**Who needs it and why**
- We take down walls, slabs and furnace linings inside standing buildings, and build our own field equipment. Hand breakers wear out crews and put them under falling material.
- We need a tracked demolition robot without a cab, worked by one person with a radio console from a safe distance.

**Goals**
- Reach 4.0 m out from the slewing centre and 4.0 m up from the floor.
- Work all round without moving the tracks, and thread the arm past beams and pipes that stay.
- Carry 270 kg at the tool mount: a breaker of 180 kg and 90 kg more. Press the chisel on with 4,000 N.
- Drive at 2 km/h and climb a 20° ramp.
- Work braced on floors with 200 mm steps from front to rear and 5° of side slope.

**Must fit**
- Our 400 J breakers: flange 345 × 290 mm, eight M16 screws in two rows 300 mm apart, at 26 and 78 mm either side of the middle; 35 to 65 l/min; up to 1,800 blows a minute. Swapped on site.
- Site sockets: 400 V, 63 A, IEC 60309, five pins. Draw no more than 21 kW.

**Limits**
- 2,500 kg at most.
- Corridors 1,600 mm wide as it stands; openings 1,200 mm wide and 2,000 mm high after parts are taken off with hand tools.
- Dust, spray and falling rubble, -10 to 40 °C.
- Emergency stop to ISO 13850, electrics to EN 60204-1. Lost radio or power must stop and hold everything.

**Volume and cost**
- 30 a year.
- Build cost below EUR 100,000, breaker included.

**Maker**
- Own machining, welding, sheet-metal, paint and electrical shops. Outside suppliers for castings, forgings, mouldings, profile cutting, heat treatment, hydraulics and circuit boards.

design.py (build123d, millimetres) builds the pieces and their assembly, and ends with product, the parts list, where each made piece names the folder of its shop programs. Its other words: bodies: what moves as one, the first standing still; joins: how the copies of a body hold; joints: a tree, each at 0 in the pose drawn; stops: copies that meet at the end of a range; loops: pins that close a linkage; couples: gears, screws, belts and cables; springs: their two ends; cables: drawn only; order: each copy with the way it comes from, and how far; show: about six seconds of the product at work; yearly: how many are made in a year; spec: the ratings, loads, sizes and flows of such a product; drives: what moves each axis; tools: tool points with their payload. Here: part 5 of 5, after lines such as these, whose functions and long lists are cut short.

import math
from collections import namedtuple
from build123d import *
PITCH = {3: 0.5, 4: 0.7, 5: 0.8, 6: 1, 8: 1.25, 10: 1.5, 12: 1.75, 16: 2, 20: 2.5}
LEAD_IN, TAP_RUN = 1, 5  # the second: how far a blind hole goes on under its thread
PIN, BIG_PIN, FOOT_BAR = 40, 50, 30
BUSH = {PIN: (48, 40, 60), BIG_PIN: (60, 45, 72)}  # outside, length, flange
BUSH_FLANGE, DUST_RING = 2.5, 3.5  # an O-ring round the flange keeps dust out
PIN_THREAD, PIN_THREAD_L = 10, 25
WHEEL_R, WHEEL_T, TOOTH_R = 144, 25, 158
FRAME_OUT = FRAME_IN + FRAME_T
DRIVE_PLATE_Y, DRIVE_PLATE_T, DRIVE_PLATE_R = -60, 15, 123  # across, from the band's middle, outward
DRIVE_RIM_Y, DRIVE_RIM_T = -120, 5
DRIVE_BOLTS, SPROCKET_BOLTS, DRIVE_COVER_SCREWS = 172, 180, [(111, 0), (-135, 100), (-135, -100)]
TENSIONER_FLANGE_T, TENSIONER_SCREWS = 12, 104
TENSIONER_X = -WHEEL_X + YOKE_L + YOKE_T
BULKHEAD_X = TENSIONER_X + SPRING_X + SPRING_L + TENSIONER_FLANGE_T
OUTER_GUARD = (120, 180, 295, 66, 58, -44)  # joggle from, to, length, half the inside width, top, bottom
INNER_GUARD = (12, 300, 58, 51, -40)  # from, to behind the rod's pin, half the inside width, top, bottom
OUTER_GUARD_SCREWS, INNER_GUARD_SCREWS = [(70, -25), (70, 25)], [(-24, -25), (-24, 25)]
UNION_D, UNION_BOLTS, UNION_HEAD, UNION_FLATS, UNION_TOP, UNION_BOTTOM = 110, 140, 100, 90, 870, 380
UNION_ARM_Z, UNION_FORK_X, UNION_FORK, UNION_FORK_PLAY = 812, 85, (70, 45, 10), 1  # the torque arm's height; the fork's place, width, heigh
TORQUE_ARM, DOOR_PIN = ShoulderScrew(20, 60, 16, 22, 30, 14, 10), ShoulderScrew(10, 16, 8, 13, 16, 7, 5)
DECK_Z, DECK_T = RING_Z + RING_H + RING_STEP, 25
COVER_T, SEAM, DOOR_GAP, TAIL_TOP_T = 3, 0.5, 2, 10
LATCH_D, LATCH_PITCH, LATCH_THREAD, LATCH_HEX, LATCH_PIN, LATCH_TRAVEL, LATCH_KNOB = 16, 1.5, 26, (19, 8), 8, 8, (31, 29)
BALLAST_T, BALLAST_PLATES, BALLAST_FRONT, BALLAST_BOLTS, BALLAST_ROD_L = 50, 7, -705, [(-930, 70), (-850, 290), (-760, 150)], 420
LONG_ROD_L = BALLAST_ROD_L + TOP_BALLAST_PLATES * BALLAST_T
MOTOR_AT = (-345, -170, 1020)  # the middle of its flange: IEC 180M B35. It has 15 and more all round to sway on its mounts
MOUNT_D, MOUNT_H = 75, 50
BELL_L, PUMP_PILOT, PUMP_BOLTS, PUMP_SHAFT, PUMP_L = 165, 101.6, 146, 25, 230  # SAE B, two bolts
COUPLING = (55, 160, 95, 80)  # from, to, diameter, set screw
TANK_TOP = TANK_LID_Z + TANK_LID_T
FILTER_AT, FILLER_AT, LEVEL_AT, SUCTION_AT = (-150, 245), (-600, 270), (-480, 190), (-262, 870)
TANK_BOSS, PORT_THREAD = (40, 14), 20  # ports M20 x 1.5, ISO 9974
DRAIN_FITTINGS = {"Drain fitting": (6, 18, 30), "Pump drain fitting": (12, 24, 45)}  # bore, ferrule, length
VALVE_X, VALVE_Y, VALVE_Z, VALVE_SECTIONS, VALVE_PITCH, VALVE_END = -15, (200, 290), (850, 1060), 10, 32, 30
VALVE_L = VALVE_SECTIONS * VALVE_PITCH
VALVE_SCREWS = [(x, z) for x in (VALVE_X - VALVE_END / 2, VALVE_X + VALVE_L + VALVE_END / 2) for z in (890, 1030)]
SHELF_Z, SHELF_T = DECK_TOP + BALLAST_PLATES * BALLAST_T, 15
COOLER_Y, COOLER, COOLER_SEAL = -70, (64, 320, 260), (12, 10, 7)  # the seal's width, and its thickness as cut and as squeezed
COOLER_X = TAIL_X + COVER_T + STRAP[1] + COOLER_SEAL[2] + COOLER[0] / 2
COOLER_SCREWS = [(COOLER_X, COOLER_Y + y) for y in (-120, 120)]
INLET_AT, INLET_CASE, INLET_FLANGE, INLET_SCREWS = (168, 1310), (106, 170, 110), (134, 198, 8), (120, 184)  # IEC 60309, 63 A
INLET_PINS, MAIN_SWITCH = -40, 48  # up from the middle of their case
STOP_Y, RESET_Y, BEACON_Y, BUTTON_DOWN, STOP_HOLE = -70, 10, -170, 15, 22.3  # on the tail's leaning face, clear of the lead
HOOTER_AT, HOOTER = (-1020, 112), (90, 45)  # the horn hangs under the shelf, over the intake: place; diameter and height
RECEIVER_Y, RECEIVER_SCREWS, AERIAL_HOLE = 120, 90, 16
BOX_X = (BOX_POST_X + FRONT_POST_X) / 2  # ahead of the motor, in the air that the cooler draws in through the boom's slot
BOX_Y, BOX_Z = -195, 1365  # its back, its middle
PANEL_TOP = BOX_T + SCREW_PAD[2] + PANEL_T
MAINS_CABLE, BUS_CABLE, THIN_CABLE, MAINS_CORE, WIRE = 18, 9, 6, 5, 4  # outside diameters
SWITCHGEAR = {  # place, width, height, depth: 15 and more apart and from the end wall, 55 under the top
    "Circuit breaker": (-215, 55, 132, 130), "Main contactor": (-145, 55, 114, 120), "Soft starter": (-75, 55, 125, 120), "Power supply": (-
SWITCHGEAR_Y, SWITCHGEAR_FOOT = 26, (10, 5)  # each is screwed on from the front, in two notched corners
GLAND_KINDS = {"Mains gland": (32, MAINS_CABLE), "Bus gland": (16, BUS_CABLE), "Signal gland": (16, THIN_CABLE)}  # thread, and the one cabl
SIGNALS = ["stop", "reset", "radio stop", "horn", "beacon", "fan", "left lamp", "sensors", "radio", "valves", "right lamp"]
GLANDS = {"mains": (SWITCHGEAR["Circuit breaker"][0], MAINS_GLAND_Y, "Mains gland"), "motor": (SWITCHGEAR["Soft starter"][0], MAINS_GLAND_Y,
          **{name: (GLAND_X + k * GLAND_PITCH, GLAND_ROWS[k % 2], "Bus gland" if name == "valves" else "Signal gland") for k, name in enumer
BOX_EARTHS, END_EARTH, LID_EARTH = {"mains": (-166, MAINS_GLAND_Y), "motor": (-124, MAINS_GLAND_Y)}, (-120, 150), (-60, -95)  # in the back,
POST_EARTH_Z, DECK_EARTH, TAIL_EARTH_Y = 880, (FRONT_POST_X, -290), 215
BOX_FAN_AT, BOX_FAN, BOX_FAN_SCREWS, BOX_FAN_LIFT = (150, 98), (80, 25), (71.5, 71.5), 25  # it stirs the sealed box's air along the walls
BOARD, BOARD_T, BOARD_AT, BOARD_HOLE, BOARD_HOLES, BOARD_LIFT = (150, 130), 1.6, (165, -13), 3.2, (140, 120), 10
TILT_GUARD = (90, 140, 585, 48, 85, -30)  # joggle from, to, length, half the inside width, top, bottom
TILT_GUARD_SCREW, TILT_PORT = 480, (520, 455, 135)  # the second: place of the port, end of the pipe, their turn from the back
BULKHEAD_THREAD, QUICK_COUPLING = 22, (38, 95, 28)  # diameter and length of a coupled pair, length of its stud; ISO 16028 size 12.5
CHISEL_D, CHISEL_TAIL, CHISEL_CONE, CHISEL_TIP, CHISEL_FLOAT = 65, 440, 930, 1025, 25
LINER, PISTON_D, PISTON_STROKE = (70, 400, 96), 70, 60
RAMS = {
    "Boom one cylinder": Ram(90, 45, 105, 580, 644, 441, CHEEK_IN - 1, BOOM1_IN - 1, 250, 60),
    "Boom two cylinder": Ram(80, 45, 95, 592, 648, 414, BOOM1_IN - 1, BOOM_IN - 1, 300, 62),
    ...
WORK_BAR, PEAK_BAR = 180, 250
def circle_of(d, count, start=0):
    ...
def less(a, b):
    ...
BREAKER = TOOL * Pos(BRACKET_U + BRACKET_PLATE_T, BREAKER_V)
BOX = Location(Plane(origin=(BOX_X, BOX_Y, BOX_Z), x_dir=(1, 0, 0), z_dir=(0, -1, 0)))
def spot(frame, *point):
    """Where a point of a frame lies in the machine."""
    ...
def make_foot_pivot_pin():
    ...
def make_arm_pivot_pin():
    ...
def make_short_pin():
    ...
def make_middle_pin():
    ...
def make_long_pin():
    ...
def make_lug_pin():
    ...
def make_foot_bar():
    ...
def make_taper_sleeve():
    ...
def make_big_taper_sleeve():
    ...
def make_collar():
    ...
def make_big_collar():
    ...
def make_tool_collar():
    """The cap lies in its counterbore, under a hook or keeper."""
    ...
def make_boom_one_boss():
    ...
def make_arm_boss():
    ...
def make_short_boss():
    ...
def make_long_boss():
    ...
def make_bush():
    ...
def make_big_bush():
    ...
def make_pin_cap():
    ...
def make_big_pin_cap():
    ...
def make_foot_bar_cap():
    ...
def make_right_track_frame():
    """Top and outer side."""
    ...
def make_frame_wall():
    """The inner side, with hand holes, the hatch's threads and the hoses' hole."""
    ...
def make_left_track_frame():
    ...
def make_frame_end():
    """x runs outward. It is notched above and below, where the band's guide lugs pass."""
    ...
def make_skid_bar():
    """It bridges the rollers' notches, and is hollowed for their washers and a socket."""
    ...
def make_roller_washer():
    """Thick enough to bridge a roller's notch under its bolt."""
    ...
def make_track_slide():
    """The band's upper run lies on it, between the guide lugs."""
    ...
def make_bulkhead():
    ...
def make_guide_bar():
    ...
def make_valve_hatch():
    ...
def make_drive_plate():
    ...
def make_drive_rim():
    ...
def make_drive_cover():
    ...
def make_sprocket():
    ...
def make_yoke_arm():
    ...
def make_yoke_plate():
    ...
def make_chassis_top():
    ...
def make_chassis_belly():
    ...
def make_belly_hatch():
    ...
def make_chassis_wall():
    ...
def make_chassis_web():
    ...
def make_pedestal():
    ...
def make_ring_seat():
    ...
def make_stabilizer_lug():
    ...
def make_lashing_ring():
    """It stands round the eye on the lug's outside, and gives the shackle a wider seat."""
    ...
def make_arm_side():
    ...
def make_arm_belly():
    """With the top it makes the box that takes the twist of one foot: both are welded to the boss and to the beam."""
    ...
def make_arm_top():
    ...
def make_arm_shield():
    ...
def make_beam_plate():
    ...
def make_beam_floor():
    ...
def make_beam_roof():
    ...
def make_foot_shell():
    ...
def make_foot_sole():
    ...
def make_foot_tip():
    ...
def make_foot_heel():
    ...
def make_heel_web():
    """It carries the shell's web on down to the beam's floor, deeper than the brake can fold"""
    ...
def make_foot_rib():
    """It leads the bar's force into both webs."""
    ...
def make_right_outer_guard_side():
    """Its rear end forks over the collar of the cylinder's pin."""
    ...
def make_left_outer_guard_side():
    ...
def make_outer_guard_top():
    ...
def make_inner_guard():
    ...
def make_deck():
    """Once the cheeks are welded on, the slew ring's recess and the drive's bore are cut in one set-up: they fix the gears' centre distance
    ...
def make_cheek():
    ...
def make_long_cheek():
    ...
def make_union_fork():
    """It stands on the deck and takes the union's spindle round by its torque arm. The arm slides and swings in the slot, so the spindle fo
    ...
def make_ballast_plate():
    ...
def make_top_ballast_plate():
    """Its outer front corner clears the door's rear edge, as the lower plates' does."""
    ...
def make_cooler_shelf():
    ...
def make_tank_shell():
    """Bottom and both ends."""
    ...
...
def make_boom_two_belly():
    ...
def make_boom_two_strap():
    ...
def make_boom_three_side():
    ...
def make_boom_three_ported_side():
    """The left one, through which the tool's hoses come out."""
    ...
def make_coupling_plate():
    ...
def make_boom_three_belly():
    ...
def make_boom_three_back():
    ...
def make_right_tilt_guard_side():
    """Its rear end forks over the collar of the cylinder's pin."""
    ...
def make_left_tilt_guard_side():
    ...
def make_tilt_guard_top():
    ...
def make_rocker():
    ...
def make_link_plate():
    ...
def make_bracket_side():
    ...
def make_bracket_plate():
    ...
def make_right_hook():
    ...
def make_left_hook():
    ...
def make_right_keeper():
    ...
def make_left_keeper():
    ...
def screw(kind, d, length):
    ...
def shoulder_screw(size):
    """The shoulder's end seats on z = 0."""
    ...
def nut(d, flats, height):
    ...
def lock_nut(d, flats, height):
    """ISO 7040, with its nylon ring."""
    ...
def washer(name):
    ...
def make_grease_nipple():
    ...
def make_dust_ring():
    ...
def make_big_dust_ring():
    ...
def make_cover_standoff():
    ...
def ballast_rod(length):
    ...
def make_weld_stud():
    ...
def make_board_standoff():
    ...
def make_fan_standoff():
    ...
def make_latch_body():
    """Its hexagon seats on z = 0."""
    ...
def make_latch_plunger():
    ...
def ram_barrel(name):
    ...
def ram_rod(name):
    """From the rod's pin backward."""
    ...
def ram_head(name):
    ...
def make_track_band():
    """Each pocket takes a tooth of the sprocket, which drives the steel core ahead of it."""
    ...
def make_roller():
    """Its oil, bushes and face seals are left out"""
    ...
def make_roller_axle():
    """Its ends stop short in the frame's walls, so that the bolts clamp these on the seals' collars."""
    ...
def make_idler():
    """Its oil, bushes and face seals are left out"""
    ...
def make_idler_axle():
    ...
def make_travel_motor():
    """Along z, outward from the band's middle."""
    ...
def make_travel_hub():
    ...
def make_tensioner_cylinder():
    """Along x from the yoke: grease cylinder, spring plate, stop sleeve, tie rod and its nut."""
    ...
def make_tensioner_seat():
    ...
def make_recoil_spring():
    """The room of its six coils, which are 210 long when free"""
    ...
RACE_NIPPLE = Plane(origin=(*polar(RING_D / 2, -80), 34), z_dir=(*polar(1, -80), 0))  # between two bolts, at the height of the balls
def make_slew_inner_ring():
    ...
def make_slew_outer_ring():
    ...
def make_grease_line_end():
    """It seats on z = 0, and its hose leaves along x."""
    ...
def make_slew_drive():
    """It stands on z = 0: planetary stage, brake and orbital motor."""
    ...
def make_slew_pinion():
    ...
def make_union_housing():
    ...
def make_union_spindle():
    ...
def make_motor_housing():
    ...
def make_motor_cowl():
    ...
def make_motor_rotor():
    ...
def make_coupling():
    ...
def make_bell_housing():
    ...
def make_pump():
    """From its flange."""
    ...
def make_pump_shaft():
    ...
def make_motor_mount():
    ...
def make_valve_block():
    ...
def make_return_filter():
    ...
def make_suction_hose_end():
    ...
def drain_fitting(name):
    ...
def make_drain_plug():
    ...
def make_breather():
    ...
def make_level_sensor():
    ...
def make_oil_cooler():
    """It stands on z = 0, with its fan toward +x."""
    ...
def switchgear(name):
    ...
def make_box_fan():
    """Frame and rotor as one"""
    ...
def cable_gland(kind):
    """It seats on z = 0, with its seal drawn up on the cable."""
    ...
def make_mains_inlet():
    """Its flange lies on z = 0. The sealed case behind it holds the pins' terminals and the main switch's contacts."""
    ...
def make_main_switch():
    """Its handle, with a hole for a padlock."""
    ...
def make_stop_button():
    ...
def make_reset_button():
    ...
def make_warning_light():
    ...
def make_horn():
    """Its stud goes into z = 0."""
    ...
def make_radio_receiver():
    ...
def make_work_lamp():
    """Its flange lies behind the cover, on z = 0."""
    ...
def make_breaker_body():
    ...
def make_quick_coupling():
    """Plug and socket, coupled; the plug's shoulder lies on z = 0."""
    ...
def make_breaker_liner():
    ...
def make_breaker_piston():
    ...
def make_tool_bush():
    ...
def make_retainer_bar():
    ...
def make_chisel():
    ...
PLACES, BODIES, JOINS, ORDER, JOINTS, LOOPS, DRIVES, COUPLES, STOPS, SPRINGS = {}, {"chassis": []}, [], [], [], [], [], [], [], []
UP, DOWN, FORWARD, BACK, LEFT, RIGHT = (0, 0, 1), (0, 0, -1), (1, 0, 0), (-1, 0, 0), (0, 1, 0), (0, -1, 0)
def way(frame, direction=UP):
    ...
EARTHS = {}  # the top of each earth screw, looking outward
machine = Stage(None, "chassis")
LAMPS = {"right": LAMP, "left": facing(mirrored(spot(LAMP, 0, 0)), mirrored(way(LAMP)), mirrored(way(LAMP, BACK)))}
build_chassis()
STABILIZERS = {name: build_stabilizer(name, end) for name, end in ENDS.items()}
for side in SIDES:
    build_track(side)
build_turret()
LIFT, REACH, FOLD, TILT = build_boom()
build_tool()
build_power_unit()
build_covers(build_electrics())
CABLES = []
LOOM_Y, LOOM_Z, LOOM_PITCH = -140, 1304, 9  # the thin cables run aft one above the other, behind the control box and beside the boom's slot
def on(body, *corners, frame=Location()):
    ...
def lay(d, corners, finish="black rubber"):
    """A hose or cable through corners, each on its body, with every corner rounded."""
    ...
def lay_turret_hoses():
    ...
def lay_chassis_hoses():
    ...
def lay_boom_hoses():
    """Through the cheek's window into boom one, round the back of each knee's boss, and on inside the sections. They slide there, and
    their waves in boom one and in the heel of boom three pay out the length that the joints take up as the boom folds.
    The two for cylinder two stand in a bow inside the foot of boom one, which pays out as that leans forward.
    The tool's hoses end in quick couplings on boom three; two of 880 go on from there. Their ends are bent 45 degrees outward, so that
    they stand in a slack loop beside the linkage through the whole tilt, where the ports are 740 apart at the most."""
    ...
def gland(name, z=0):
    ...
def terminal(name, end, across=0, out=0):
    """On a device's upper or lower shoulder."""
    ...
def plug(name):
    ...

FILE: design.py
def lay_cables():
    def bridge(d, a, b, z, finish="grey plastic"):
        lay(d, on("turret", a, (*a[:2], z), (*b[:2], z), b, frame=BOX), finish)

    def leaving(name, end, z=115):
        """From a terminal or plug out through its gland."""
        return on("turret", end, (*tuple(end)[:2], z), gland(name, z), gland(name, BOX_Y - LOOM_Y), frame=BOX)

    def loom(name, end, z, *turns):
        """On up to its place in the loom, and level through these turns, as (x, y)."""
        level, x = LOOM_Z + LOOM_PITCH * SIGNALS.index(name), BOX_X + GLANDS[name][0]
        return leaving(name, end, z) + on("turret", *[(*at, level) for at in ((x, LOOM_Y), *turns)])

    def underside(name, device, y):
        x, _, height, _ = SWITCHGEAR[device]
        return on("turret", (x, SWITCHGEAR_Y - height / 2, 65), gland(name, 65), gland(name, BOX_Y - y), frame=BOX)

    def behind(frame, depth, x=0):
        return on("turret", (x, 0, -depth - 25), (x, 0, -depth), frame=frame)

    def earth(*corners):
        """Green and yellow, 6 mm2."""
        lay(MAINS_CORE, sum(corners, []), "green plastic")

    def at_screw(name):
        return on("turret", (0, 0, 22), (0, 0, 0), frame=EARTHS[name])

    case_back = -INLET_CASE[2]
    lay(MAINS_CABLE, underside("mains", "Circuit breaker", -110) + on("turret", (-400, 0, 1470), (-760, INLET_AT[0], 1470))
        + on("turret", (0, MAIN_SWITCH, case_back - 80), (0, MAIN_SWITCH, case_back - 25), frame=INLET))
    lay(MAINS_CABLE, underside("motor", "Soft starter", -25) + on("turret", (-515, -25, 1230), (-515, MOTOR_AT[1] + 80, 1230)))
    for across, finish in ((-12, "brown plastic"), (0, "black plastic"), (12, "grey plastic")):
        bridge(MAINS_CORE, terminal("Circuit breaker", 1, across), terminal("Main contactor", 1, -across), 140 - across / 2, finish)
        bridge(MAINS_CORE, terminal("Main contactor", -1, across), terminal("Soft starter", 1, across), 144, finish)
    for name in BOX_EARTHS:  # the earth cores of both cables
        x, y = BOX_EARTHS[name]
        earth(on("turret", (GLANDS[name][0] + math.copysign(MAINS_CABLE / 2, x - GLANDS[name][0]), y + 2, 41), frame=BOX), at_screw(name))
    earth(at_screw("box")[::-1], on("turret", (-170, -125, 115), (*LID_EARTH, 115), frame=BOX), at_screw("lid")[1:])  # long enough to lay the lid aside
    earth(at_screw("post")[:0:-1], on("turret", (*DECK_EARTH, POST_EARTH_Z)), at_screw("deck")[1:])
    earth(on("turret", (-40, 70, case_back), (-40, 70, case_back - 30), frame=INLET), on("turret", (0, 0, 50), frame=EARTHS["tail"]), at_screw("tail")[1:])
    bridge(THIN_CABLE, terminal("Main contactor", 1, 21), terminal("Power supply", 1, -20), 158)
    bridge(THIN_CABLE, terminal("Power supply", 1, 0), plug("supply"), 165, "red plastic")
    bridge(WIRE, terminal("Power supply", 1, 20, 8), (BOX_FAN_AT[0] - BOX_FAN[0] / 2 + 3, BOX_FAN_AT[1] + 25, PANEL_TOP + BOX_FAN_LIFT + BOX_FAN[1]), 125, "red plastic")
    bridge(THIN_CABLE, terminal("Safety relay", 1, 4), plug("safety"), 140)
    bridge(WIRE, terminal("Safety relay", -1, -7, -6), terminal("Main contactor", -1, -21), 158)  # the coil, and the mirror contact
    bridge(WIRE, plug("start"), terminal("Soft starter", -1, 18), 175)
    for name, button, across, turns in (("stop", STOP, -7, [(-690, LOOM_Y), (-750, STOP_Y)]), ("reset", RESET, 0, [(-650, LOOM_Y), (-750, RESET_Y)])):
        lay(THIN_CABLE, loom(name, terminal("Safety relay", -1, across, 6), 132, *turns) + on("turret", (-880, turns[-1][1], 1432)) + behind(button, 47))
    for name, end, z, x, across in (("radio stop", terminal("Safety relay", -1, 7, 6), 132, -610, 20), ("radio", plug("radio"), 115, -490, -20)):  # the receiver's stop and start contacts, and its bus
        lay(THIN_CABLE, loom(name, end, z, (x, LOOM_Y), (x - 60, -30)) + on("turret", (x - 160, 20, 1420)) + on("turret", (across, 0, -100), (across, 0, -COVER_T - 40), frame=RECEIVER))
    (x, y), z = HOOTER_AT, SHELF_Z - 25
    lay(THIN_CABLE, loom("horn", plug("horn"), 150, (-560, LOOM_Y), (-560, 12)) + on("turret", (-620, 12, z), (x, 12, z), (x, y - HOOTER[0] / 2, z)))
    lay(THIN_CABLE, loom("beacon", plug("beacon"), 115, (-690, LOOM_Y), (-750, BEACON_Y)) + on("turret", (-880, BEACON_Y, 1432)) + behind(BEACON, 47))
    lay(THIN_CABLE, loom("fan", plug("fan"), 115, (-800, LOOM_Y)) + on("turret", (-880, COOLER_Y, 1278), (COOLER_X + COOLER[0] / 2 + 55, COOLER_Y, 1278)))
    lay(THIN_CABLE, loom("sensors", plug("sensors"), 115, (-520, LOOM_Y), (-520, -20)) + on("turret", (-560, 90, 1310), (*LEVEL_AT, 1310), (*LEVEL_AT, TANK_TOP + TANK_BOSS[1] + 30)))
    bus_y, bus_z = sum(VALVE_Y) / 2, VALVE_Z[1] + 75
    lay(BUS_CABLE, loom("valves", plug("valves"), 115, (-450, LOOM_Y), (-450, 20)) + on("turret", (-420, 104, bus_z + 10), (-55, 104, bus_z + 10), (-55, bus_y, bus_z), (VALVE_X + 1.5, bus_y, bus_z)))
    lay(THIN_CABLE, on("turret", (VALVE_X + 1.5 * VALVE_PITCH, VALVE_Y[0] + 10, bus_z), (VALVE_X + 1.5 * VALVE_PITCH, 120, bus_z), (0, 0, bus_z), (0, 0, UNION_TOP + 30)))  # the slew encoder
    sensor_x = VALVE_X + VALVE_L + VALVE_END / 2
    lay(WIRE, on("turret", (sensor_x, bus_y, VALVE_Z[1] + 55), (sensor_x, bus_y, bus_z + 35), (sensor_x - 31, bus_y, bus_z + 35), (sensor_x - 31, bus_y, bus_z + 15)))
    left = loom("left lamp", Vector(plug("lamps")) + (-3.3, 0, 0), 115, (-425, LOOM_Y), (-425, 20)) + on("turret", (-380, 104, bus_z + 22), (-66, 104, bus_z + 22), (-66, 310, 1100), (350, 310, 1100), (380, 290, 900))
    right = leaving("right lamp", Vector(plug("lamps")) + (3.3, 0, 0), 135) + on("turret", (250, -250, 900))
    for hand, run in (("left", left), ("right", right)):
        lay(THIN_CABLE, run + on("turret", (0, 0, -75), (0, 0, -COVER_T - 30), frame=LAMPS[hand]))


lay_turret_hoses()
lay_chassis_hoses()
lay_boom_hoses()
lay_cables()

# ---------------------------------------------------------------- Materials and bought parts

S355, S700, S235, ALLOY, C45 = "structural steel S355", "structural steel S700MC", "mild steel S235", "alloy steel 42CrMo4", "steel C45"
WEAR_PLATE, BRONZE, FOAM, NITRILE = "wear steel 450 HB", "phosphor bronze", "foam", "rubber NBR"
DARK, GREY, WHITE, YELLOW = "#2e3034 paint", "#4a4d56 paint", "#e4e4e4 paint", "#d2d200 paint"
MADE = [
    (S700, DARK, "Right boom two side, Left boom two side, Boom two back, Boom two belly"),
    (S355, DARK, """Right track frame, Left track frame, Frame wall, Frame end, Skid bar, Roller washer, Track slide, Bulkhead, Guide bar, Valve hatch, Drive plate, Drive rim, Drive cover, Yoke arm, Yoke plate,
        Chassis top, Chassis belly, Belly hatch, Chassis wall, Chassis web, Pedestal, Ring seat, Stabilizer lug, Lashing ring, Cheek, Long cheek, Gear hatch, Union fork, Valve bracket, Valve gusset, Collar, Big collar, Tool collar,
        Boom one boss, Short boss, Long boss, Pin cap, Big pin cap, Boom one side, Boom one front, Boom one back,
        Boom two strap, Boom three side, Boom three ported side, Coupling plate, Boom three belly, Boom three back, Right tilt guard side, Left tilt guard side, Tilt guard top, Rocker, Link plate, Bracket side,
        Bracket plate, Right hook, Left hook, Right keeper, Left keeper, Deck"""),
    (S355, GREY, "Foot shell, Foot rib, Foot sole, Foot tip, Foot heel, Heel web, Right outer guard side, Left outer guard side, Outer guard top"),
    (S355, WHITE, "Arm side, Arm belly, Arm top, Arm shield, Arm boss, Arm collar, Arm pin cap, Foot bar cap, Beam floor, Beam roof, Inner guard"),
    (S235, WHITE, "Right cover, Left cover, Door lug, Latch lug, Roof, Right nose, Left nose, Upper tail, Lower tail, Tail top, Tail strap, Grille, Cover lug, Roof tab"),
    (S235, GREY, """Ballast plate, Top ballast plate, Cooler shelf, Tank shell, Tank inner side, Tank outer side, Tank rim, Tank lid, Tank bar, Tank boss, Suction pad, Filter pad, Post, Side rail, Cross rail,
        Brow rail, Spine, Tail spine, Post foot, Stay, Stay lug, Post lug, Latch bracket, Control box, Control box end, Control box lid, Screw pad"""),
    (S235, "zinc steel", "Mounting panel"),
    (S235, "steel", "Tank baffle"),
    (ALLOY, "steel", "Foot pivot pin, Arm pivot pin, Short pin, Middle pin, Long pin, Lug pin"),
    (C45, "blackened steel", "Taper sleeve, Big taper sleeve"),
    (WEAR_PLATE, DARK, "Sprocket"),
    (WEAR_PLATE, WHITE, "Beam plate"),
    (ALLOY, WHITE, "Foot bar"),
    (BRONZE, "bronze", "Bush, Big bush"),
    (NITRILE, "black rubber", "Tank gasket"),
    (FOAM, "black rubber", "Lid gasket, Door pad"),  # closed-cell EPDM
    (FOAM, "black rubber", "Cooler seal"),  # soft polyester foam
    ("FR4", "green", "Controller board"),
]
STANDARDS = {"Screw": "ISO4762", "Bolt": "ISO4017", "Button screw": "ISO7380", "Sunk screw": "ISO10642", "Set screw": "ISO4026"}

def threads(d, spots, depth, on=Plane.XY, male=False, pitch=None):
    """Threads that go from a plane against its normal."""
    return [{"male": male, "d": d, "pitch": pitch or PITCH[d], "from": spot(on.location, *s), "to": spot(on.location, *s, -depth)} for s in spots]


def bought(name, material, finish, grams=None, *tapped):
    return {"bought": name, "material": material, "finish": finish, **({"grams": grams} if grams else {}), **({"threads": sum(tapped, [])} if tapped else {})}


def screw_size(piece):
    kind, _, size = piece.rpartition(" M")
    return (kind, *map(int, size.split("x")))


TRAVEL = "travel drive: axial piston motor 11 cm3, planetary gearbox 37:1, spring brake, counterbalance valve, face seals"
TENSIONER = "track tensioner: grease cylinder with preloaded recoil spring, 30 mm of recoil"
RING = "four-point ball slewing ring bearing 540 x 72, inner teeth m5 z68, lip seals"
SLEW = "slew drive: orbital motor 80 cm3, planetary gearbox 3.5:1, spring brake, crossover relief valves, pinion m5 z13"
UNION = "hydraulic rotary union, 8 passages and drain, 250 bar, with angle encoder"
ELECTRIC_MOTOR = "IEC induction motor 180M B35, 18.5 kW, 1470 rpm, 400 V in delta, 35 A"
PUMP = "load-sensing axial piston pump 45 cm3, 65 l/min, 250 bar, power limiter, SAE B"
HAMMER = "hydraulic breaker 400 J, 35 to 65 l/min: percussion cylinder with piston, distributor and accumulator, 65 mm moil point"
ROLLER = "bottom roller 90 mm for a 230 x 72 rubber track, hardened, oil-filled, with face seals"
IDLER = "idler wheel 288 mm for a 230 x 72 rubber track, hardened, oil-filled, with face seals"
SWITCHED_INLET = "switched panel inlet IEC 60309, five pins, 400 V 63 A, in a sealed case IP67 with gland; padlockable main switch 1-0-2 that reverses the phases"
LATCH = "index plunger M16x1.5, pin 8, travel 8, with rest position"
STOP_BUTTON = "emergency stop button 22 mm, 40 mm head, twist release, 2 NC"
ORIGIN = [(0, 0)]
BOUGHT = {
    "Track band": bought("rubber track 230 x 72 x 45 with steel cords and cores", "rubber", "#333333 rubber", 46000),
    "Roller": bought(ROLLER, "hardened steel", DARK),
    "Roller axle": bought(ROLLER, "hardened steel", "steel", None, *[threads(PIN_THREAD, ORIGIN, s * PIN_THREAD_L, Plane.XY.offset(s * (FRAME_OUT - 1))) for s in (-1, 1)]),
    "Idler": bought(IDLER, "hardened steel", DARK),
    "Idler axle": bought(IDLER, "hardened steel", "steel"),
    "Travel motor": bought(TRAVEL, "cast iron", DARK, 14000, threads(12, circle_of(DRIVE_BOLTS, 8, 22.5), 16, Plane.XY.offset(DRIVE_PLATE_Y + DRIVE_PLATE_T + 16))),
    "Travel hub": bought(TRAVEL, "steel", DARK, 11000, threads(10, circle_of(SPROCKET_BOLTS, 8), 16, Plane.XY.offset(-WHEEL_T / 2))),
    "Tensioner cylinder": bought(TENSIONER, "steel", DARK, 5500),
    "Tensioner seat": bought(TENSIONER, "steel", DARK, 600, threads(10, circle_of(TENSIONER_SCREWS, 2), TENSIONER_FLANGE_T, Plane.YZ.offset(BULKHEAD_X - TENSIONER_X))),
    "Recoil spring": bought(TENSIONER, "spring steel", DARK, 2400),
    "Slew inner ring": bought(RING, "steel", "blackened steel"),
    "Slew outer ring": bought(RING, "steel", "blackened steel", None, threads(6, ORIGIN, 10, RACE_NIPPLE)),
    "Grease line end": bought("elbow M6 for a 6 mm grease line, 400 bar", "steel", "zinc steel", None, threads(6, ORIGIN, 8, male=True)),
    "Slew drive": bought(SLEW, "cast iron", DARK, 20000),
    "Slew pinion": bought(SLEW, "steel", "steel"),
    "Union housing": bought(UNION, "steel", DARK, 11000),
    "Union spindle": bought(UNION, "steel", "steel", 10000, threads(TORQUE_ARM.thread, [(0, UNION_ARM_Z)], TORQUE_ARM.reach + TAP_RUN, Plane.YZ.offset(UNION_FLATS / 2))),
    **{name: bought(f"shoulder screw {size.d} x {size.length}, M{size.thread}, ISO 7379, 12.9", "alloy steel 12.9", "blackened steel", None, threads(size.thread, ORIGIN, size.reach, male=True))
       for name, size in (("Torque arm", TORQUE_ARM), ("Door pin", DOOR_PIN))},
    "Latch body": bought(LATCH, "zinc steel", "zinc steel", 35, threads(LATCH_D, ORIGIN, LATCH_THREAD, male=True, pitch=LATCH_PITCH)),
    "Latch plunger": bought(LATCH, "steel pin, blackened, with a pa6 knob", "black", 35),
    "Motor housing": bought(ELECTRIC_MOTOR, "cast iron", "#35507a paint", 112000),
    "Motor rotor": bought(ELECTRIC_MOTOR, "steel", "steel", 45000),
    "Motor cowl": bought(ELECTRIC_MOTOR, "mild steel", "#35507a paint", 3000),
    "Coupling": bought("jaw coupling size 42 with elastomer spider, keyed bores 48 and 25", "aluminium", "aluminium", 1900, threads(8, [(0, COUPLING[3])], 23, Plane.YZ.offset(COUPLING[2] / 2))),
    "Bell housing": bought("bell housing 350 to SAE B", "aluminium", "aluminium", None, threads(12, circle_of(PUMP_BOLTS, 2), 20, Plane.XY.offset(BELL_L))),
    "Pump": bought(PUMP, "cast iron", DARK, 19000),
    "Pump shaft": bought(PUMP, "steel", "steel"),
    "Motor mount": bought("rubber buffer mount 75 x 50 M12, stud and tapped hole", "steel", "black", 460,  # rubber between two steel plates
                          threads(12, ORIGIN, DECK_T, male=True), threads(12, ORIGIN, 14, Plane.XY.offset(MOUNT_H))),
    "Valve block": bought("proportional valve block, 10 sections, 250 bar, CAN actuators 24 V 8 W, dump valve, relief valve, pressure sensor", "cast iron", DARK, 44000,
                          threads(8, VALVE_SCREWS, -16, Plane.XZ.offset(-VALVE_Y[1]))),
    "Return filter": bought("tank-top return filter 100 l/min, 10 um, with bypass and flange O-ring", "aluminium", "aluminium", 1400),
    "Suction hose end": bought("crimped hose end DN32, SAE flange 1 1/4 with O-ring", "steel", "zinc steel"),
    **{name: bought(f"crimped hose end DN{bore}, swivel stud M20 x 1.5 with soft seal", "steel", "zinc steel", None, threads(PORT_THREAD, ORIGIN, 14, male=True, pitch=1.5))
       for name, (bore, *_) in DRAIN_FITTINGS.items()},
    "Drain plug": bought("screw plug DIN908 M20x1.5 with soft seal, steel, hexagon socket 10", "steel", "zinc steel", None, threads(PORT_THREAD, ORIGIN, 14, male=True, pitch=1.5)),
    "Breather": bought("filler breather M20 x 1.5 with seal", "pa6", "black plastic", 90, threads(20, ORIGIN, 12, male=True, pitch=1.5)),
    "Level sensor": bought("oil level and temperature sensor M20 x 1.5 with seal, 24 V", "brass", "brass", 220, threads(20, ORIGIN, 12, male=True, pitch=1.5)),
    "Oil cooler": bought("oil cooler 6 kW with fan 24 V 80 W", "aluminium", "black paint", 9000, threads(8, [less(s, (COOLER_X, COOLER_Y)) for s in COOLER_SCREWS], -14)),
    **{name: bought(text, "pa6", "grey plastic", grams) for name, text, grams in [
        ("Circuit breaker", "motor protection circuit breaker 400 V 30 to 40 A, three poles, thermal and magnetic trip", 1000),
        ("Main contactor", "contactor 400 V 50 A with mirror contact, coil 24 V", 1000), ("Soft starter", "soft starter 400 V 18.5 kW with phase monitor and overload trip", 900),
        ("Power supply", "power supply 400 V to 24 V 480 W, fused", 1100), ("Safety relay", "two-channel safety relay 24 V with monitored reset, contacts 8 A", 220)]},
    **{name: bought(f"cable gland M{d} x 1.5, nylon, IP68, for one cable of {cable} mm", "pa6", "grey plastic", None, threads(d, ORIGIN, 12, male=True, pitch=1.5)) for name, (d, cable) in GLAND_KINDS.items()},
    **{f"Gland nut M{d}": bought(f"locknut M{d} x 1.5, nylon", "pa6", "grey plastic", None, threads(d, ORIGIN, -6, pitch=1.5)) for d in (16, 32)},
    "Box fan": bought("axial fan 80 x 80 x 25, 24 V 2.4 W, 64 m3/h", "pbt, glass-filled", "black plastic", 74),
    "Fan standoff": bought("male-female hexagon standoff M4 x 25 + 8", "brass", "brass", None, threads(4, ORIGIN, 8, male=True), threads(4, ORIGIN, 12, Plane.XY.offset(BOX_FAN_LIFT))),
    "Board standoff": bought("male-female hexagon standoff M3 x 10 + 6", "brass", "brass", None, threads(3, ORIGIN, 6, male=True), threads(3, ORIGIN, 8, Plane.XY.offset(BOARD_LIFT))),
    "Cover standoff": bought("male-female hexagon standoff M8 x 60 + 14", "steel", "zinc steel", None, threads(8, ORIGIN, 14, male=True), threads(8, ORIGIN, 16, Plane.XY.offset(DRIVE_PLATE_Y - DRIVE_RIM_Y))),
    "Mains inlet": bought(SWITCHED_INLET, "pa6", "grey plastic", 1900),
    "Main switch": bought(SWITCHED_INLET, "pa6", "red plastic"),
    "Reset button": bought("reset push button 22 mm, momentary, flush, IP67, 1 NO", "pa6", "blue plastic", 40, threads(22, ORIGIN, 47, male=True, pitch=1.5)),
    "Stop button": bought(STOP_BUTTON, "pa6", "red plastic", 56, threads(22, ORIGIN, 47, male=True, pitch=1.5)),
    "Warning light": bought("amber LED warning light 60 mm for a 22 mm hole, 24 V 7 W, IP67, with plug", "polycarbonate", "#ff9a00 plastic", 90, threads(22, ORIGIN, 47, male=True, pitch=1.5)),
    "Horn": bought("disc horn 90 mm, 24 V 48 W, 110 dB, stud M8, with sealed plug", "steel", "black paint", 300, threads(8, ORIGIN, 12, male=True)),
    "Stop button nut": bought("fixing ring M22 x 1.5", "pa6", "grey plastic", 4, threads(22, ORIGIN, -6, pitch=1.5)),
    "Radio receiver": bought("radio receiver 24 V with CAN, two stop contacts, start contact and stub aerial, IP67", "pa6", "black plastic", 450, threads(6, circle_of(RECEIVER_SCREWS, 2), 16)),
    "Work lamp": bought("flush LED work lamp 24 V 18 W, IP67", "aluminium", "#3a3a3a plastic", 320),
    "Weld stud": bought("weld stud M5 x 12, ISO 13918 PT, steel 4.8", "mild steel", "steel", None, threads(5, ORIGIN, -12, male=True)),
    **{name: {"bought": f"ORING {BUSH[pin][2]}x{DUST_RING}"} for name, pin in (("Dust ring", PIN), ("Big dust ring", BIG_PIN))},
    **{f"Lock nut M{d}": {"bought": f"ISO7040 M{d}"} for d in (5, 16, 20)},
    "Washer M16": {"bought": "ISO7089 M16"},
    "Lock washer M6": bought("serrated lock washer DIN 6798 A, M6", "spring steel", "zinc steel"),
    "Quick coupling": bought("flat-face quick coupling ISO 16028 size 12.5, 250 bar, bulkhead plug M22 x 1.5 with socket", "steel", "zinc steel", None,
                             threads(BULKHEAD_THREAD, ORIGIN, QUICK_COUPLING[2], male=True, pitch=1.5)),
    "Bulkhead nut": bought("bulkhead lock nut M22 x 1.5", "steel", "zinc steel", None, threads(BULKHEAD_THREAD, ORIGIN, -7, pitch=1.5)),
    "Ballast rod": {"bought": f"ROD M20x{BALLAST_ROD_L}"},
    "Long ballast rod": {"bought": f"ROD M20x{LONG_ROD_L}"},
    "Grease nipple": bought("grease nipple M6, DIN 71412 A, straight", "zinc steel", "zinc steel", 3.1, threads(6, ORIGIN, 5.5, male=True)),
    "Breaker body": bought(HAMMER, "steel", YELLOW, 150000),
    **{name: bought(HAMMER, "hardened steel", finish) for name, finish in [("Breaker liner", "steel"), ("Breaker piston", "steel"), ("Tool bush", DARK), ("Retainer bar", "steel"), ("Chisel", DARK)]},
}
for kind, ram in RAMS.items():
    text = f"hydraulic cylinder {ram.bore}/{ram.rod} x {ram.stroke}, {ram.closed} closed, eyes with self-lubricating bushes for 40 mm pins, load-holding valve, {PEAK_BAR} bar"
    BOUGHT.update({f"{kind} barrel": bought(text, "steel", "#383a41 paint"), f"{kind} rod": bought(text, "steel, hard chromed", "chrome"), f"{kind} eye": bought(text, "steel", "#383a41 paint")})
BOUGHT["Tilt cylinder barrel"]["threads"] = [t for s in (1, -1) for t in threads(8, [(TILT_GUARD_SCREW, 0)], s * 12, Plane.XY.offset(s * TILT_GUARD[3]))]
BOUGHT["Stabilizer cylinder barrel"]["threads"] = threads(6, OUTER_GUARD_SCREWS, -12, Plane.XZ.offset(-OUTER_GUARD[4]))
BOUGHT["Stabilizer cylinder eye"]["threads"] = threads(6, INNER_GUARD_SCREWS, -12, Plane.XZ.offset(-INNER_GUARD[3]))
PIECES = {name: {"folder": name.lower().replace(" ", "_"), "material": material, "finish": finish} for material, finish, names in MADE for name in map(str.strip, names.split(","))}
PIECES["Arm collar"]["folder"], PIECES["Arm pin cap"]["folder"], PIECES["Gear hatch"]["folder"], PIECES["Stay lug"]["folder"] = "collar", "pin_cap", "valve_hatch", "cover_lug"
PIECES["Deck"]["threads"] = threads(20, BALLAST_BOLTS, DECK_T, Plane.XY.offset(DECK_T))
PIECES |= BOUGHT
# Every screw in a tapped hole goes in with medium thread locker against the hammering, and the earth screws on serrated washers instead
PIECES |= {name: {"bought": "{} M{}x{}".format(STANDARDS[screw_size(name)[0]], *screw_size(name)[1:]), "finish": "blackened steel"} for name in PLACES if name not in PIECES}


def copies(name, piece):
    return [place * piece for place in PLACES[name]]


if __name__ == "__main__":
    assembly = Compound(children=[
        *copies("Right track frame", make_right_track_frame()),  # Right track frame
        *copies("Frame wall", make_frame_wall()),  # Frame wall
        *copies("Guide bar", make_guide_bar()),  # Guide bar
        *copies("Bulkhead", make_bulkhead()),  # Bulkhead
        *copies("Frame end", make_frame_end()),  # Frame end
        *copies("Drive plate", make_drive_plate()),  # Drive plate
        *copies("Drive rim", make_drive_rim()),  # Drive rim
        *copies("Skid bar", make_skid_bar()),  # Skid bar
        *copies("Track slide", make_track_slide()),  # Track slide
        *copies("Left track frame", make_left_track_frame()),  # Left track frame
        *copies("Chassis top", make_chassis_top()),  # Chassis top
        *copies("Chassis web", make_chassis_web()),  # Chassis web
        *copies("Chassis wall", make_chassis_wall()),  # Chassis wall
        *copies("Chassis belly", make_chassis_belly()),  # Chassis belly
        *copies("Pedestal", make_pedestal()),  # Pedestal
        *copies("Ring seat", make_ring_seat()),  # Ring seat
        *copies("Stabilizer lug", make_stabilizer_lug()),  # Stabilizer lug
        *copies("Big collar", make_big_collar()),  # Big collar
        *copies("Collar", make_collar()),  # Collar
        *copies("Lashing ring", make_lashing_ring()),  # Lashing ring
        *copies("Arm side", make_arm_side()),  # Arm side
        *copies("Arm belly", make_arm_belly()),  # Arm belly
        *copies("Arm top", make_arm_top()),  # Arm top
        *copies("Arm shield", make_arm_shield()),  # Arm shield
        *copies("Arm boss", make_arm_boss()),  # Arm boss
        *copies("Arm collar", make_collar()),  # Arm collar
        *copies("Beam plate", make_beam_plate()),  # Beam plate
        *copies("Beam floor", make_beam_floor()),  # Beam floor
        *copies("Beam roof", make_beam_roof()),  # Beam roof
        *copies("Big bush", make_big_bush()),  # Big bush
        *copies("Big dust ring", make_big_dust_ring()),  # Big dust ring
        *copies("Grease nipple", make_grease_nipple()),  # Grease nipple
        *copies("Foot shell", make_foot_shell()),  # Foot shell
        *copies("Foot rib", make_foot_rib()),  # Foot rib
        *copies("Foot sole", make_foot_sole()),  # Foot sole
        *copies("Foot heel", make_foot_heel()),  # Foot heel
        *copies("Heel web", make_heel_web()),  # Heel web
        *copies("Foot tip", make_foot_tip()),  # Foot tip
        *copies("Bolt M12x25", screw("Bolt", 12, 25)),  # Bolt M12x25
        *copies("Foot bar", make_foot_bar()),  # Foot bar
        *copies("Foot bar cap", make_foot_bar_cap()),  # Foot bar cap
        *copies("Sunk screw M10x30", screw("Sunk screw", 10, 30)),  # Sunk screw M10x30
        *copies("Arm pivot pin", make_arm_pivot_pin()),  # Arm pivot pin
        *copies("Big taper sleeve", make_big_taper_sleeve()),  # Big taper sleeve
        *copies("Big pin cap", make_big_pin_cap()),  # Big pin cap
        *copies("Stabilizer cylinder barrel", ram_barrel("Stabilizer cylinder")),  # Stabilizer cylinder barrel
        *copies("Stabilizer cylinder rod", ram_rod("Stabilizer cylinder")),  # Stabilizer cylinder rod
        *copies("Stabilizer cylinder eye", ram_head("Stabilizer cylinder")),  # Stabilizer cylinder eye
        *copies("Lug pin", make_lug_pin()),  # Lug pin
        *copies("Taper sleeve", make_taper_sleeve()),  # Taper sleeve
        *copies("Pin cap", make_pin_cap()),  # Pin cap
        *copies("Long pin", make_long_pin()),  # Long pin
        *copies("Arm pin cap", make_pin_cap()),  # Arm pin cap
        *copies("Inner guard", make_inner_guard()),  # Inner guard
        *copies("Button screw M6x12", screw("Button screw", 6, 12)),  # Button screw M6x12
        *copies("Outer guard top", make_outer_guard_top()),  # Outer guard top
        *copies("Right outer guard side", make_right_outer_guard_side()),  # Right outer guard side
        *copies("Left outer guard side", make_left_outer_guard_side()),  # Left outer guard side
        *copies("Yoke plate", make_yoke_plate()),  # Yoke plate
        *copies("Yoke arm", make_yoke_arm()),  # Yoke arm
        *copies("Tensioner cylinder", make_tensioner_cylinder()),  # Tensioner cylinder
        *copies("Tensioner seat", make_tensioner_seat()),  # Tensioner seat
        *copies("Recoil spring", make_recoil_spring()),  # Recoil spring
        *copies("Screw M10x25", screw("Screw", 10, 25)),  # Screw M10x25
        *copies("Idler", make_idler()),  # Idler
        *copies("Idler axle", make_idler_axle()),  # Idler axle
        *copies("Screw M8x45", screw("Screw", 8, 45)),  # Screw M8x45
        *copies("Valve hatch", make_valve_hatch()),  # Valve hatch
        *copies("Bolt M8x12", screw("Bolt", 8, 12)),  # Bolt M8x12
        *copies("Roller", make_roller()),  # Roller
        *copies("Roller axle", make_roller_axle()),  # Roller axle
        *copies("Roller washer", make_roller_washer()),  # Roller washer
        *copies("Bolt M10x30", screw("Bolt", 10, 30)),  # Bolt M10x30
        *copies("Travel motor", make_travel_motor()),  # Travel motor
        *copies("Travel hub", make_travel_hub()),  # Travel hub
        *copies("Screw M12x30", screw("Screw", 12, 30)),  # Screw M12x30
        *copies("Sprocket", make_sprocket()),  # Sprocket
        *copies("Screw M10x40", screw("Screw", 10, 40)),  # Screw M10x40
        *copies("Cover standoff", make_cover_standoff()),  # Cover standoff
        *copies("Drive cover", make_drive_cover()),  # Drive cover
        *copies("Button screw M8x16", screw("Button screw", 8, 16)),  # Button screw M8x16
        *copies("Track band", make_track_band()),  # Track band
        *copies("Union housing", make_union_housing()),  # Union housing
        *copies("Union spindle", make_union_spindle()),  # Union spindle
        *copies("Torque arm", shoulder_screw(TORQUE_ARM)),  # Torque arm
        *copies("Belly hatch", make_belly_hatch()),  # Belly hatch
        *copies("Bolt M8x16", screw("Bolt", 8, 16)),  # Bolt M8x16
        *copies("Slew inner ring", make_slew_inner_ring()),  # Slew inner ring
        *copies("Slew outer ring", make_slew_outer_ring()),  # Slew outer ring
        *copies("Washer M16", washer("Washer M16")),  # Washer M16
        *copies("Bolt M16x80", screw("Bolt", 16, 80)),  # Bolt M16x80
        *copies("Deck", make_deck()),  # Deck
        *copies("Cheek", make_cheek()),  # Cheek
        *copies("Long cheek", make_long_cheek()),  # Long cheek
        *copies("Screw pad", make_screw_pad()),  # Screw pad
        *copies("Lock washer M6", washer("Lock washer M6")),  # Lock washer M6
        *copies("Screw M6x8", screw("Screw", 6, 8)),  # Screw M6x8
        *copies("Grease line end", make_grease_line_end()),  # Grease line end
        *copies("Screw M16x90", screw("Screw", 16, 90)),  # Screw M16x90
        *copies("Gear hatch", make_valve_hatch()),  # Gear hatch
        *copies("Union fork", make_union_fork()),  # Union fork
        *copies("Slew drive", make_slew_drive()),  # Slew drive
        *copies("Slew pinion", make_slew_pinion()),  # Slew pinion
        *copies("Screw M12x35", screw("Screw", 12, 35)),  # Screw M12x35
        *copies("Boom one side", make_boom_one_side()),  # Boom one side
        *copies("Boom one back", make_boom_one_back()),  # Boom one back
        *copies("Boom one front", make_boom_one_front()),  # Boom one front
        *copies("Boom one boss", make_boom_one_boss()),  # Boom one boss
        *copies("Boom one cylinder barrel", ram_barrel("Boom one cylinder")),  # Boom one cylinder barrel
        *copies("Boom one cylinder rod", ram_rod("Boom one cylinder")),  # Boom one cylinder rod
        *copies("Boom one cylinder eye", ram_head("Boom one cylinder")),  # Boom one cylinder eye
        *copies("Foot pivot pin", make_foot_pivot_pin()),  # Foot pivot pin
        *copies("Middle pin", make_middle_pin()),  # Middle pin
        *copies("Left boom two side", make_left_boom_two_side()),  # Left boom two side
        *copies("Boom two back", make_boom_two_back()),  # Boom two back
        *copies("Boom two belly", make_boom_two_belly()),  # Boom two belly
        *copies("Right boom two side", make_right_boom_two_side()),  # Right boom two side
        *copies("Boom two strap", make_boom_two_strap()),  # Boom two strap
        *copies("Boom two cylinder barrel", ram_barrel("Boom two cylinder")),  # Boom two cylinder barrel
        *copies("Boom two cylinder rod", ram_rod("Boom two cylinder")),  # Boom two cylinder rod
        *copies("Boom two cylinder eye", ram_head("Boom two cylinder")),  # Boom two cylinder eye
        *copies("Short pin", make_short_pin()),  # Short pin
        *copies("Boom three ported side", make_boom_three_ported_side()),  # Boom three ported side
        *copies("Boom three back", make_boom_three_back()),  # Boom three back
        *copies("Boom three belly", make_boom_three_belly()),  # Boom three belly
        *copies("Boom three side", make_boom_three_side()),  # Boom three side
        *copies("Short boss", make_short_boss()),  # Short boss
        *copies("Long boss", make_long_boss()),  # Long boss
        *copies("Coupling plate", make_coupling_plate()),  # Coupling plate
        *copies("Bush", make_bush()),  # Bush
        *copies("Dust ring", make_dust_ring()),  # Dust ring
        *copies("Quick coupling", make_quick_coupling()),  # Quick coupling
        *copies("Bulkhead nut", nut(BULKHEAD_THREAD, 27, 7)),  # Bulkhead nut
        *copies("Boom three cylinder barrel", ram_barrel("Boom three cylinder")),  # Boom three cylinder barrel
        *copies("Boom three cylinder rod", ram_rod("Boom three cylinder")),  # Boom three cylinder rod
        *copies("Boom three cylinder eye", ram_head("Boom three cylinder")),  # Boom three cylinder eye
        *copies("Tilt cylinder barrel", ram_barrel("Tilt cylinder")),  # Tilt cylinder barrel
        *copies("Tilt cylinder rod", ram_rod("Tilt cylinder")),  # Tilt cylinder rod
        *copies("Tilt cylinder eye", ram_head("Tilt cylinder")),  # Tilt cylinder eye
        *copies("Tilt guard top", make_tilt_guard_top()),  # Tilt guard top
        *copies("Right tilt guard side", make_right_tilt_guard_side()),  # Right tilt guard side
        *copies("Left tilt guard side", make_left_tilt_guard_side()),  # Left tilt guard side
        *copies("Button screw M8x12", screw("Button screw", 8, 12)),  # Button screw M8x12
        *copies("Rocker", make_rocker()),  # Rocker
        *copies("Link plate", make_link_plate()),  # Link plate
        *copies("Bracket plate", make_bracket_plate()),  # Bracket plate
        *copies("Bracket side", make_bracket_side()),  # Bracket side
        *copies("Tool collar", make_tool_collar()),  # Tool collar
        *copies("Right hook", make_right_hook()),  # Right hook
        *copies("Sunk screw M8x25", screw("Sunk screw", 8, 25)),  # Sunk screw M8x25
        *copies("Right keeper", make_right_keeper()),  # Right keeper
        *copies("Left hook", make_left_hook()),  # Left hook
        *copies("Left keeper", make_left_keeper()),  # Left keeper
        *copies("Breaker body", make_breaker_body()),  # Breaker body
        *copies("Breaker liner", make_breaker_liner()),  # Breaker liner
        *copies("Breaker piston", make_breaker_piston()),  # Breaker piston
        *copies("Tool bush", make_tool_bush()),  # Tool bush
        *copies("Retainer bar", make_retainer_bar()),  # Retainer bar
        *copies("Chisel", make_chisel()),  # Chisel
        *copies("Screw M16x45", screw("Screw", 16, 45)),  # Screw M16x45
        *copies("Ballast plate", make_ballast_plate()),  # Ballast plate
        *copies("Cooler shelf", make_cooler_shelf()),  # Cooler shelf
        *copies("Top ballast plate", make_top_ballast_plate()),  # Top ballast plate
        *copies("Ballast rod", ballast_rod(BALLAST_ROD_L)),  # Ballast rod
        *copies("Long ballast rod", ballast_rod(LONG_ROD_L)),  # Long ballast rod
        *copies("Lock nut M20", lock_nut(20, 30, 18)),  # Lock nut M20
        *copies("Horn", make_horn()),  # Horn
        *copies("Oil cooler", make_oil_cooler()),  # Oil cooler
        *copies("Cooler seal", make_cooler_seal()),  # Cooler seal
        *copies("Bolt M8x25", screw("Bolt", 8, 25)),  # Bolt M8x25
        *copies("Motor mount", make_motor_mount()),  # Motor mount
        *copies("Motor housing", make_motor_housing()),  # Motor housing
        *copies("Motor rotor", make_motor_rotor()),  # Motor rotor
        *copies("Motor cowl", make_motor_cowl()),  # Motor cowl
        *copies("Coupling", make_coupling()),  # Coupling
        *copies("Set screw M8x12", screw("Set screw", 8, 12)),  # Set screw M8x12
        *copies("Bell housing", make_bell_housing()),  # Bell housing
        *copies("Screw M16x55", screw("Screw", 16, 55)),  # Screw M16x55
        *copies("Lock nut M16", lock_nut(16, 24, 14.8)),  # Lock nut M16
        *copies("Pump", make_pump()),  # Pump
        *copies("Pump shaft", make_pump_shaft()),  # Pump shaft
        *copies("Bolt M12x35", screw("Bolt", 12, 35)),  # Bolt M12x35
        *copies("Tank shell", make_tank_shell()),  # Tank shell
        *copies("Tank inner side", make_tank_inner_side()),  # Tank inner side
        *copies("Tank baffle", make_tank_baffle()),  # Tank baffle
        *copies("Tank outer side", make_tank_outer_side()),  # Tank outer side
        *copies("Tank rim", make_tank_rim()),  # Tank rim
        *copies("Suction pad", make_suction_pad()),  # Suction pad
        *copies("Tank bar", make_tank_bar()),  # Tank bar
        *copies("Tank lid", make_tank_lid()),  # Tank lid
        *copies("Filter pad", make_filter_pad()),  # Filter pad
        *copies("Tank boss", make_tank_boss()),  # Tank boss
        *copies("Tank gasket", make_tank_gasket()),  # Tank gasket
        *copies("Bolt M6x16", screw("Bolt", 6, 16)),  # Bolt M6x16
        *copies("Return filter", make_return_filter()),  # Return filter
        *copies("Screw M8x20", screw("Screw", 8, 20)),  # Screw M8x20
        *copies("Breather", make_breather()),  # Breather
        *copies("Level sensor", make_level_sensor()),  # Level sensor
        *copies("Pump drain fitting", drain_fitting("Pump drain fitting")),  # Pump drain fitting
        *copies("Drain fitting", drain_fitting("Drain fitting")),  # Drain fitting
        *copies("Drain plug", make_drain_plug()),  # Drain plug
        *copies("Bolt M10x40", screw("Bolt", 10, 40)),  # Bolt M10x40
        *copies("Suction hose end", make_suction_hose_end()),  # Suction hose end
        *copies("Valve bracket", make_valve_bracket()),  # Valve bracket
        *copies("Valve gusset", make_valve_gusset()),  # Valve gusset
        *copies("Valve block", make_valve_block()),  # Valve block
        *copies("Control box", make_control_box()),  # Control box
        *copies("Control box end", make_control_box_end()),  # Control box end
        *copies("Cross rail", make_cross_rail()),  # Cross rail
        *copies("Spine", make_spine()),  # Spine
        *copies("Tail spine", make_tail_spine()),  # Tail spine
        *copies("Side rail", make_side_rail()),  # Side rail
        *copies("Brow rail", make_brow_rail()),  # Brow rail
        *copies("Post", make_post()),  # Post
        *copies("Post foot", make_post_foot()),  # Post foot
        *copies("Stay", make_stay()),  # Stay
        *copies("Stay lug", make_cover_lug()),  # Stay lug
        *copies("Post lug", make_post_lug()),  # Post lug
        *copies("Latch bracket", make_latch_bracket()),  # Latch bracket
        *copies("Mains gland", cable_gland("Mains gland")),  # Mains gland
        *copies("Gland nut M32", nut(32, 37, 6)),  # Gland nut M32
        *copies("Signal gland", cable_gland("Signal gland")),  # Signal gland
        *copies("Bus gland", cable_gland("Bus gland")),  # Bus gland
        *copies("Gland nut M16", nut(16, 22, 6)),  # Gland nut M16
        *copies("Door pad", make_door_pad()),  # Door pad
        *copies("Screw M8x25", screw("Screw", 8, 25)),  # Screw M8x25
        *copies("Mounting panel", make_mounting_panel()),  # Mounting panel
        *copies("Circuit breaker", switchgear("Circuit breaker")),  # Circuit breaker
        *copies("Screw M4x10", screw("Screw", 4, 10)),  # Screw M4x10
        *copies("Main contactor", switchgear("Main contactor")),  # Main contactor
        *copies("Soft starter", switchgear("Soft starter")),  # Soft starter
        *copies("Power supply", switchgear("Power supply")),  # Power supply
        *copies("Safety relay", switchgear("Safety relay")),  # Safety relay
        *copies("Board standoff", make_board_standoff()),  # Board standoff
        *copies("Controller board", make_controller_board()),  # Controller board
        *copies("Screw M3x6", screw("Screw", 3, 6)),  # Screw M3x6
        *copies("Fan standoff", make_fan_standoff()),  # Fan standoff
        *copies("Box fan", make_box_fan()),  # Box fan
        *copies("Screw M4x35", screw("Screw", 4, 35)),  # Screw M4x35
        *copies("Screw M6x12", screw("Screw", 6, 12)),  # Screw M6x12
        *copies("Control box lid", make_control_box_lid()),  # Control box lid
        *copies("Lid gasket", make_lid_gasket()),  # Lid gasket
        *copies("Lower tail", make_lower_tail()),  # Lower tail
        *copies("Tail strap", make_tail_strap()),  # Tail strap
        *copies("Cover lug", make_cover_lug()),  # Cover lug
        *copies("Screw M8x35", screw("Screw", 8, 35)),  # Screw M8x35
        *copies("Upper tail", make_upper_tail()),  # Upper tail
        *copies("Tail top", make_tail_top()),  # Tail top
        *copies("Roof tab", make_roof_tab()),  # Roof tab
        *copies("Mains inlet", make_mains_inlet()),  # Mains inlet
        *copies("Main switch", make_main_switch()),  # Main switch
        *copies("Screw M5x20", screw("Screw", 5, 20)),  # Screw M5x20
        *copies("Lock nut M5", lock_nut(5, 8, 4.7)),  # Lock nut M5
        *copies("Stop button", make_stop_button()),  # Stop button
        *copies("Stop button nut", nut(22, 27, 6)),  # Stop button nut
        *copies("Reset button", make_reset_button()),  # Reset button
        *copies("Warning light", make_warning_light()),  # Warning light
        *copies("Radio receiver", make_radio_receiver()),  # Radio receiver
        *copies("Button screw M6x16", screw("Button screw", 6, 16)),  # Button screw M6x16
        *copies("Button screw M6x10", screw("Button screw", 6, 10)),  # Button screw M6x10
        *copies("Grille", make_grille()),  # Grille
        *copies("Right nose", make_right_nose()),  # Right nose
        *copies("Weld stud", make_weld_stud()),  # Weld stud
        *copies("Work lamp", make_work_lamp()),  # Work lamp
        *copies("Right cover", make_right_cover()),  # Right cover
        *copies("Left nose", make_left_nose()),  # Left nose
        *copies("Left cover", make_left_cover()),  # Left cover
        *copies("Roof", make_roof()),  # Roof
        *copies("Door lug", make_door_lug()),  # Door lug
        *copies("Latch lug", make_latch_lug()),  # Latch lug
        *copies("Door pin", shoulder_screw(DOOR_PIN)),  # Door pin
        *copies("Latch body", make_latch_body()),  # Latch body
        *copies("Latch plunger", make_latch_plunger()),  # Latch plunger
    ])

WORK_POSE = {"slew": -25, "boom one": -15, "boom two": -30, "boom three": -67, "tool tilt": -45}
product = {
    "name": "Tracked remote demolition robot",
    "yearly": 30,
    "pieces": PIECES,
    "bodies": BODIES,
    "joins": JOINS,
    "joints": JOINTS,
    "stops": STOPS,
    "loops": LOOPS,
    "couples": COUPLES,
    "springs": SPRINGS,
    "drives": DRIVES,
    "tools": [{"on": "Chisel-1", "at": spot(BREAKER, CHISEL_TIP, 0), "payload_kg": 90}],  # the bracket is rated for 270 kg, of which the breaker takes 180
    # Supply: 400 V, 63 A inlet -> main switch, in the same case -> mains cable 5 x 6 mm2, 90 C -> circuit breaker, set to 38 A -> main contactor 50 A -> soft starter, which
    #   trips on overload before the breaker does and is reset by the main switch -> motor cable 4 x 6 mm2 -> motor, 35 A. The earth-leakage trip is the site board's, as it must guard the lead too.
    # Earth: both cables' earth cores end on their own screws in the box, which is welded into the cover frame; earth wires go on to the lid, the deck and the tail.
    # 24 V, 20 A from the power supply behind the circuit breaker -> controller board. Fuse F1, 10 A: fan, lamps, horn, warning light and the 5 V, 0.5 A converter for the chips. F3, 2 A: receiver, sensors.
    #   The box's own fan, 0.1 A, hangs straight on the power supply (fan wire).
    # Safe 24 V, 5 A: fuse F2, 7.5 A -> J2 -> safety relay -> contactor's coil, and back through J2 to the valves and the soft starter's run input.
    # Stop loop, two channels, past the board: relay -> stop button (stop cable, 4 cores) -> receiver's two stop contacts (radio stop cable, 6 cores) -> relay. The button, the
    #   console's stop or a lost link drops contactor, soft starter and all spools, and the spring brakes and load-holding valves close.
    # Reset loop: relay -> contactor's mirror contact (in the coil's lead, 4 cores) -> reset button (reset cable) or the receiver's start contact (radio stop cable) -> relay.
    # Board: soft starter's run input, Q4 (start wire); fan 3.3 A, Q3 (fan cable); two lamps 1.5 A, Q2 (lamp cables); dump valve 1 A, Q1, and by CAN the ten spool
    #   actuators, 3.3 A, the pressure sensor and the slew encoder (valve cable); receiver, CAN (radio bus cable); oil level and temperature, two inputs (sensor cable);
    #   horn 2 A, Q5 (horn cable), sounded from the console and before each start; warning light 0.3 A, Q6 (beacon cable), steady while the machine is live and flashing while it is armed.
    # Oil, 65 l/min: tank -> pump -> valve block -> cooler -> filter -> tank. Sections: tracks and stabilizers, through the union; slew drive; boom one; tilt; breaker, by two quick couplings;
    #   boom three; boom two. The case drains of the pump and of the travel motors go straight to the tank. The brakes are lifted by their motors' own oil.
    # The operator's radio console is left out.
    "cables": CABLES,
    "order": ORDER,
    "show": [
        {"move": {**WORK_POSE, "pump": 720, "right track": 180, "left track": 180}, "seconds": 2},
        *[step for _ in range(3) for step in ({"move": {"blow": -PISTON_STROKE, "chisel": 0}, "seconds": 0.25}, {"move": {"blow": 0}, "seconds": 0.08}, {"move": {"chisel": CHISEL_FLOAT}, "seconds": 0.07})],
        {"move": {"slew": 25, "boom one": 5, "boom two": -30, "boom three": -40, "tool tilt": 0, "chisel": 0, "pump": 1440}, "seconds": 1.5},
        {"move": {"slew": 0, "boom one": 10, "boom two": -15, "boom three": -75, "tool tilt": -80, "front stabilizer": 35, "rear stabilizer": 35, "right track": 540, "left track": 540}, "seconds": 1.5},
    ],
    "spec": {
        "grams": 2480000,
        "volts": 400,
        "watts": 21000,
        "loads": [{"on": "Chisel-1", "newtons": 4000, "way": way(BREAKER, BACK)}],  # the feed force that the breaker needs
    },
}
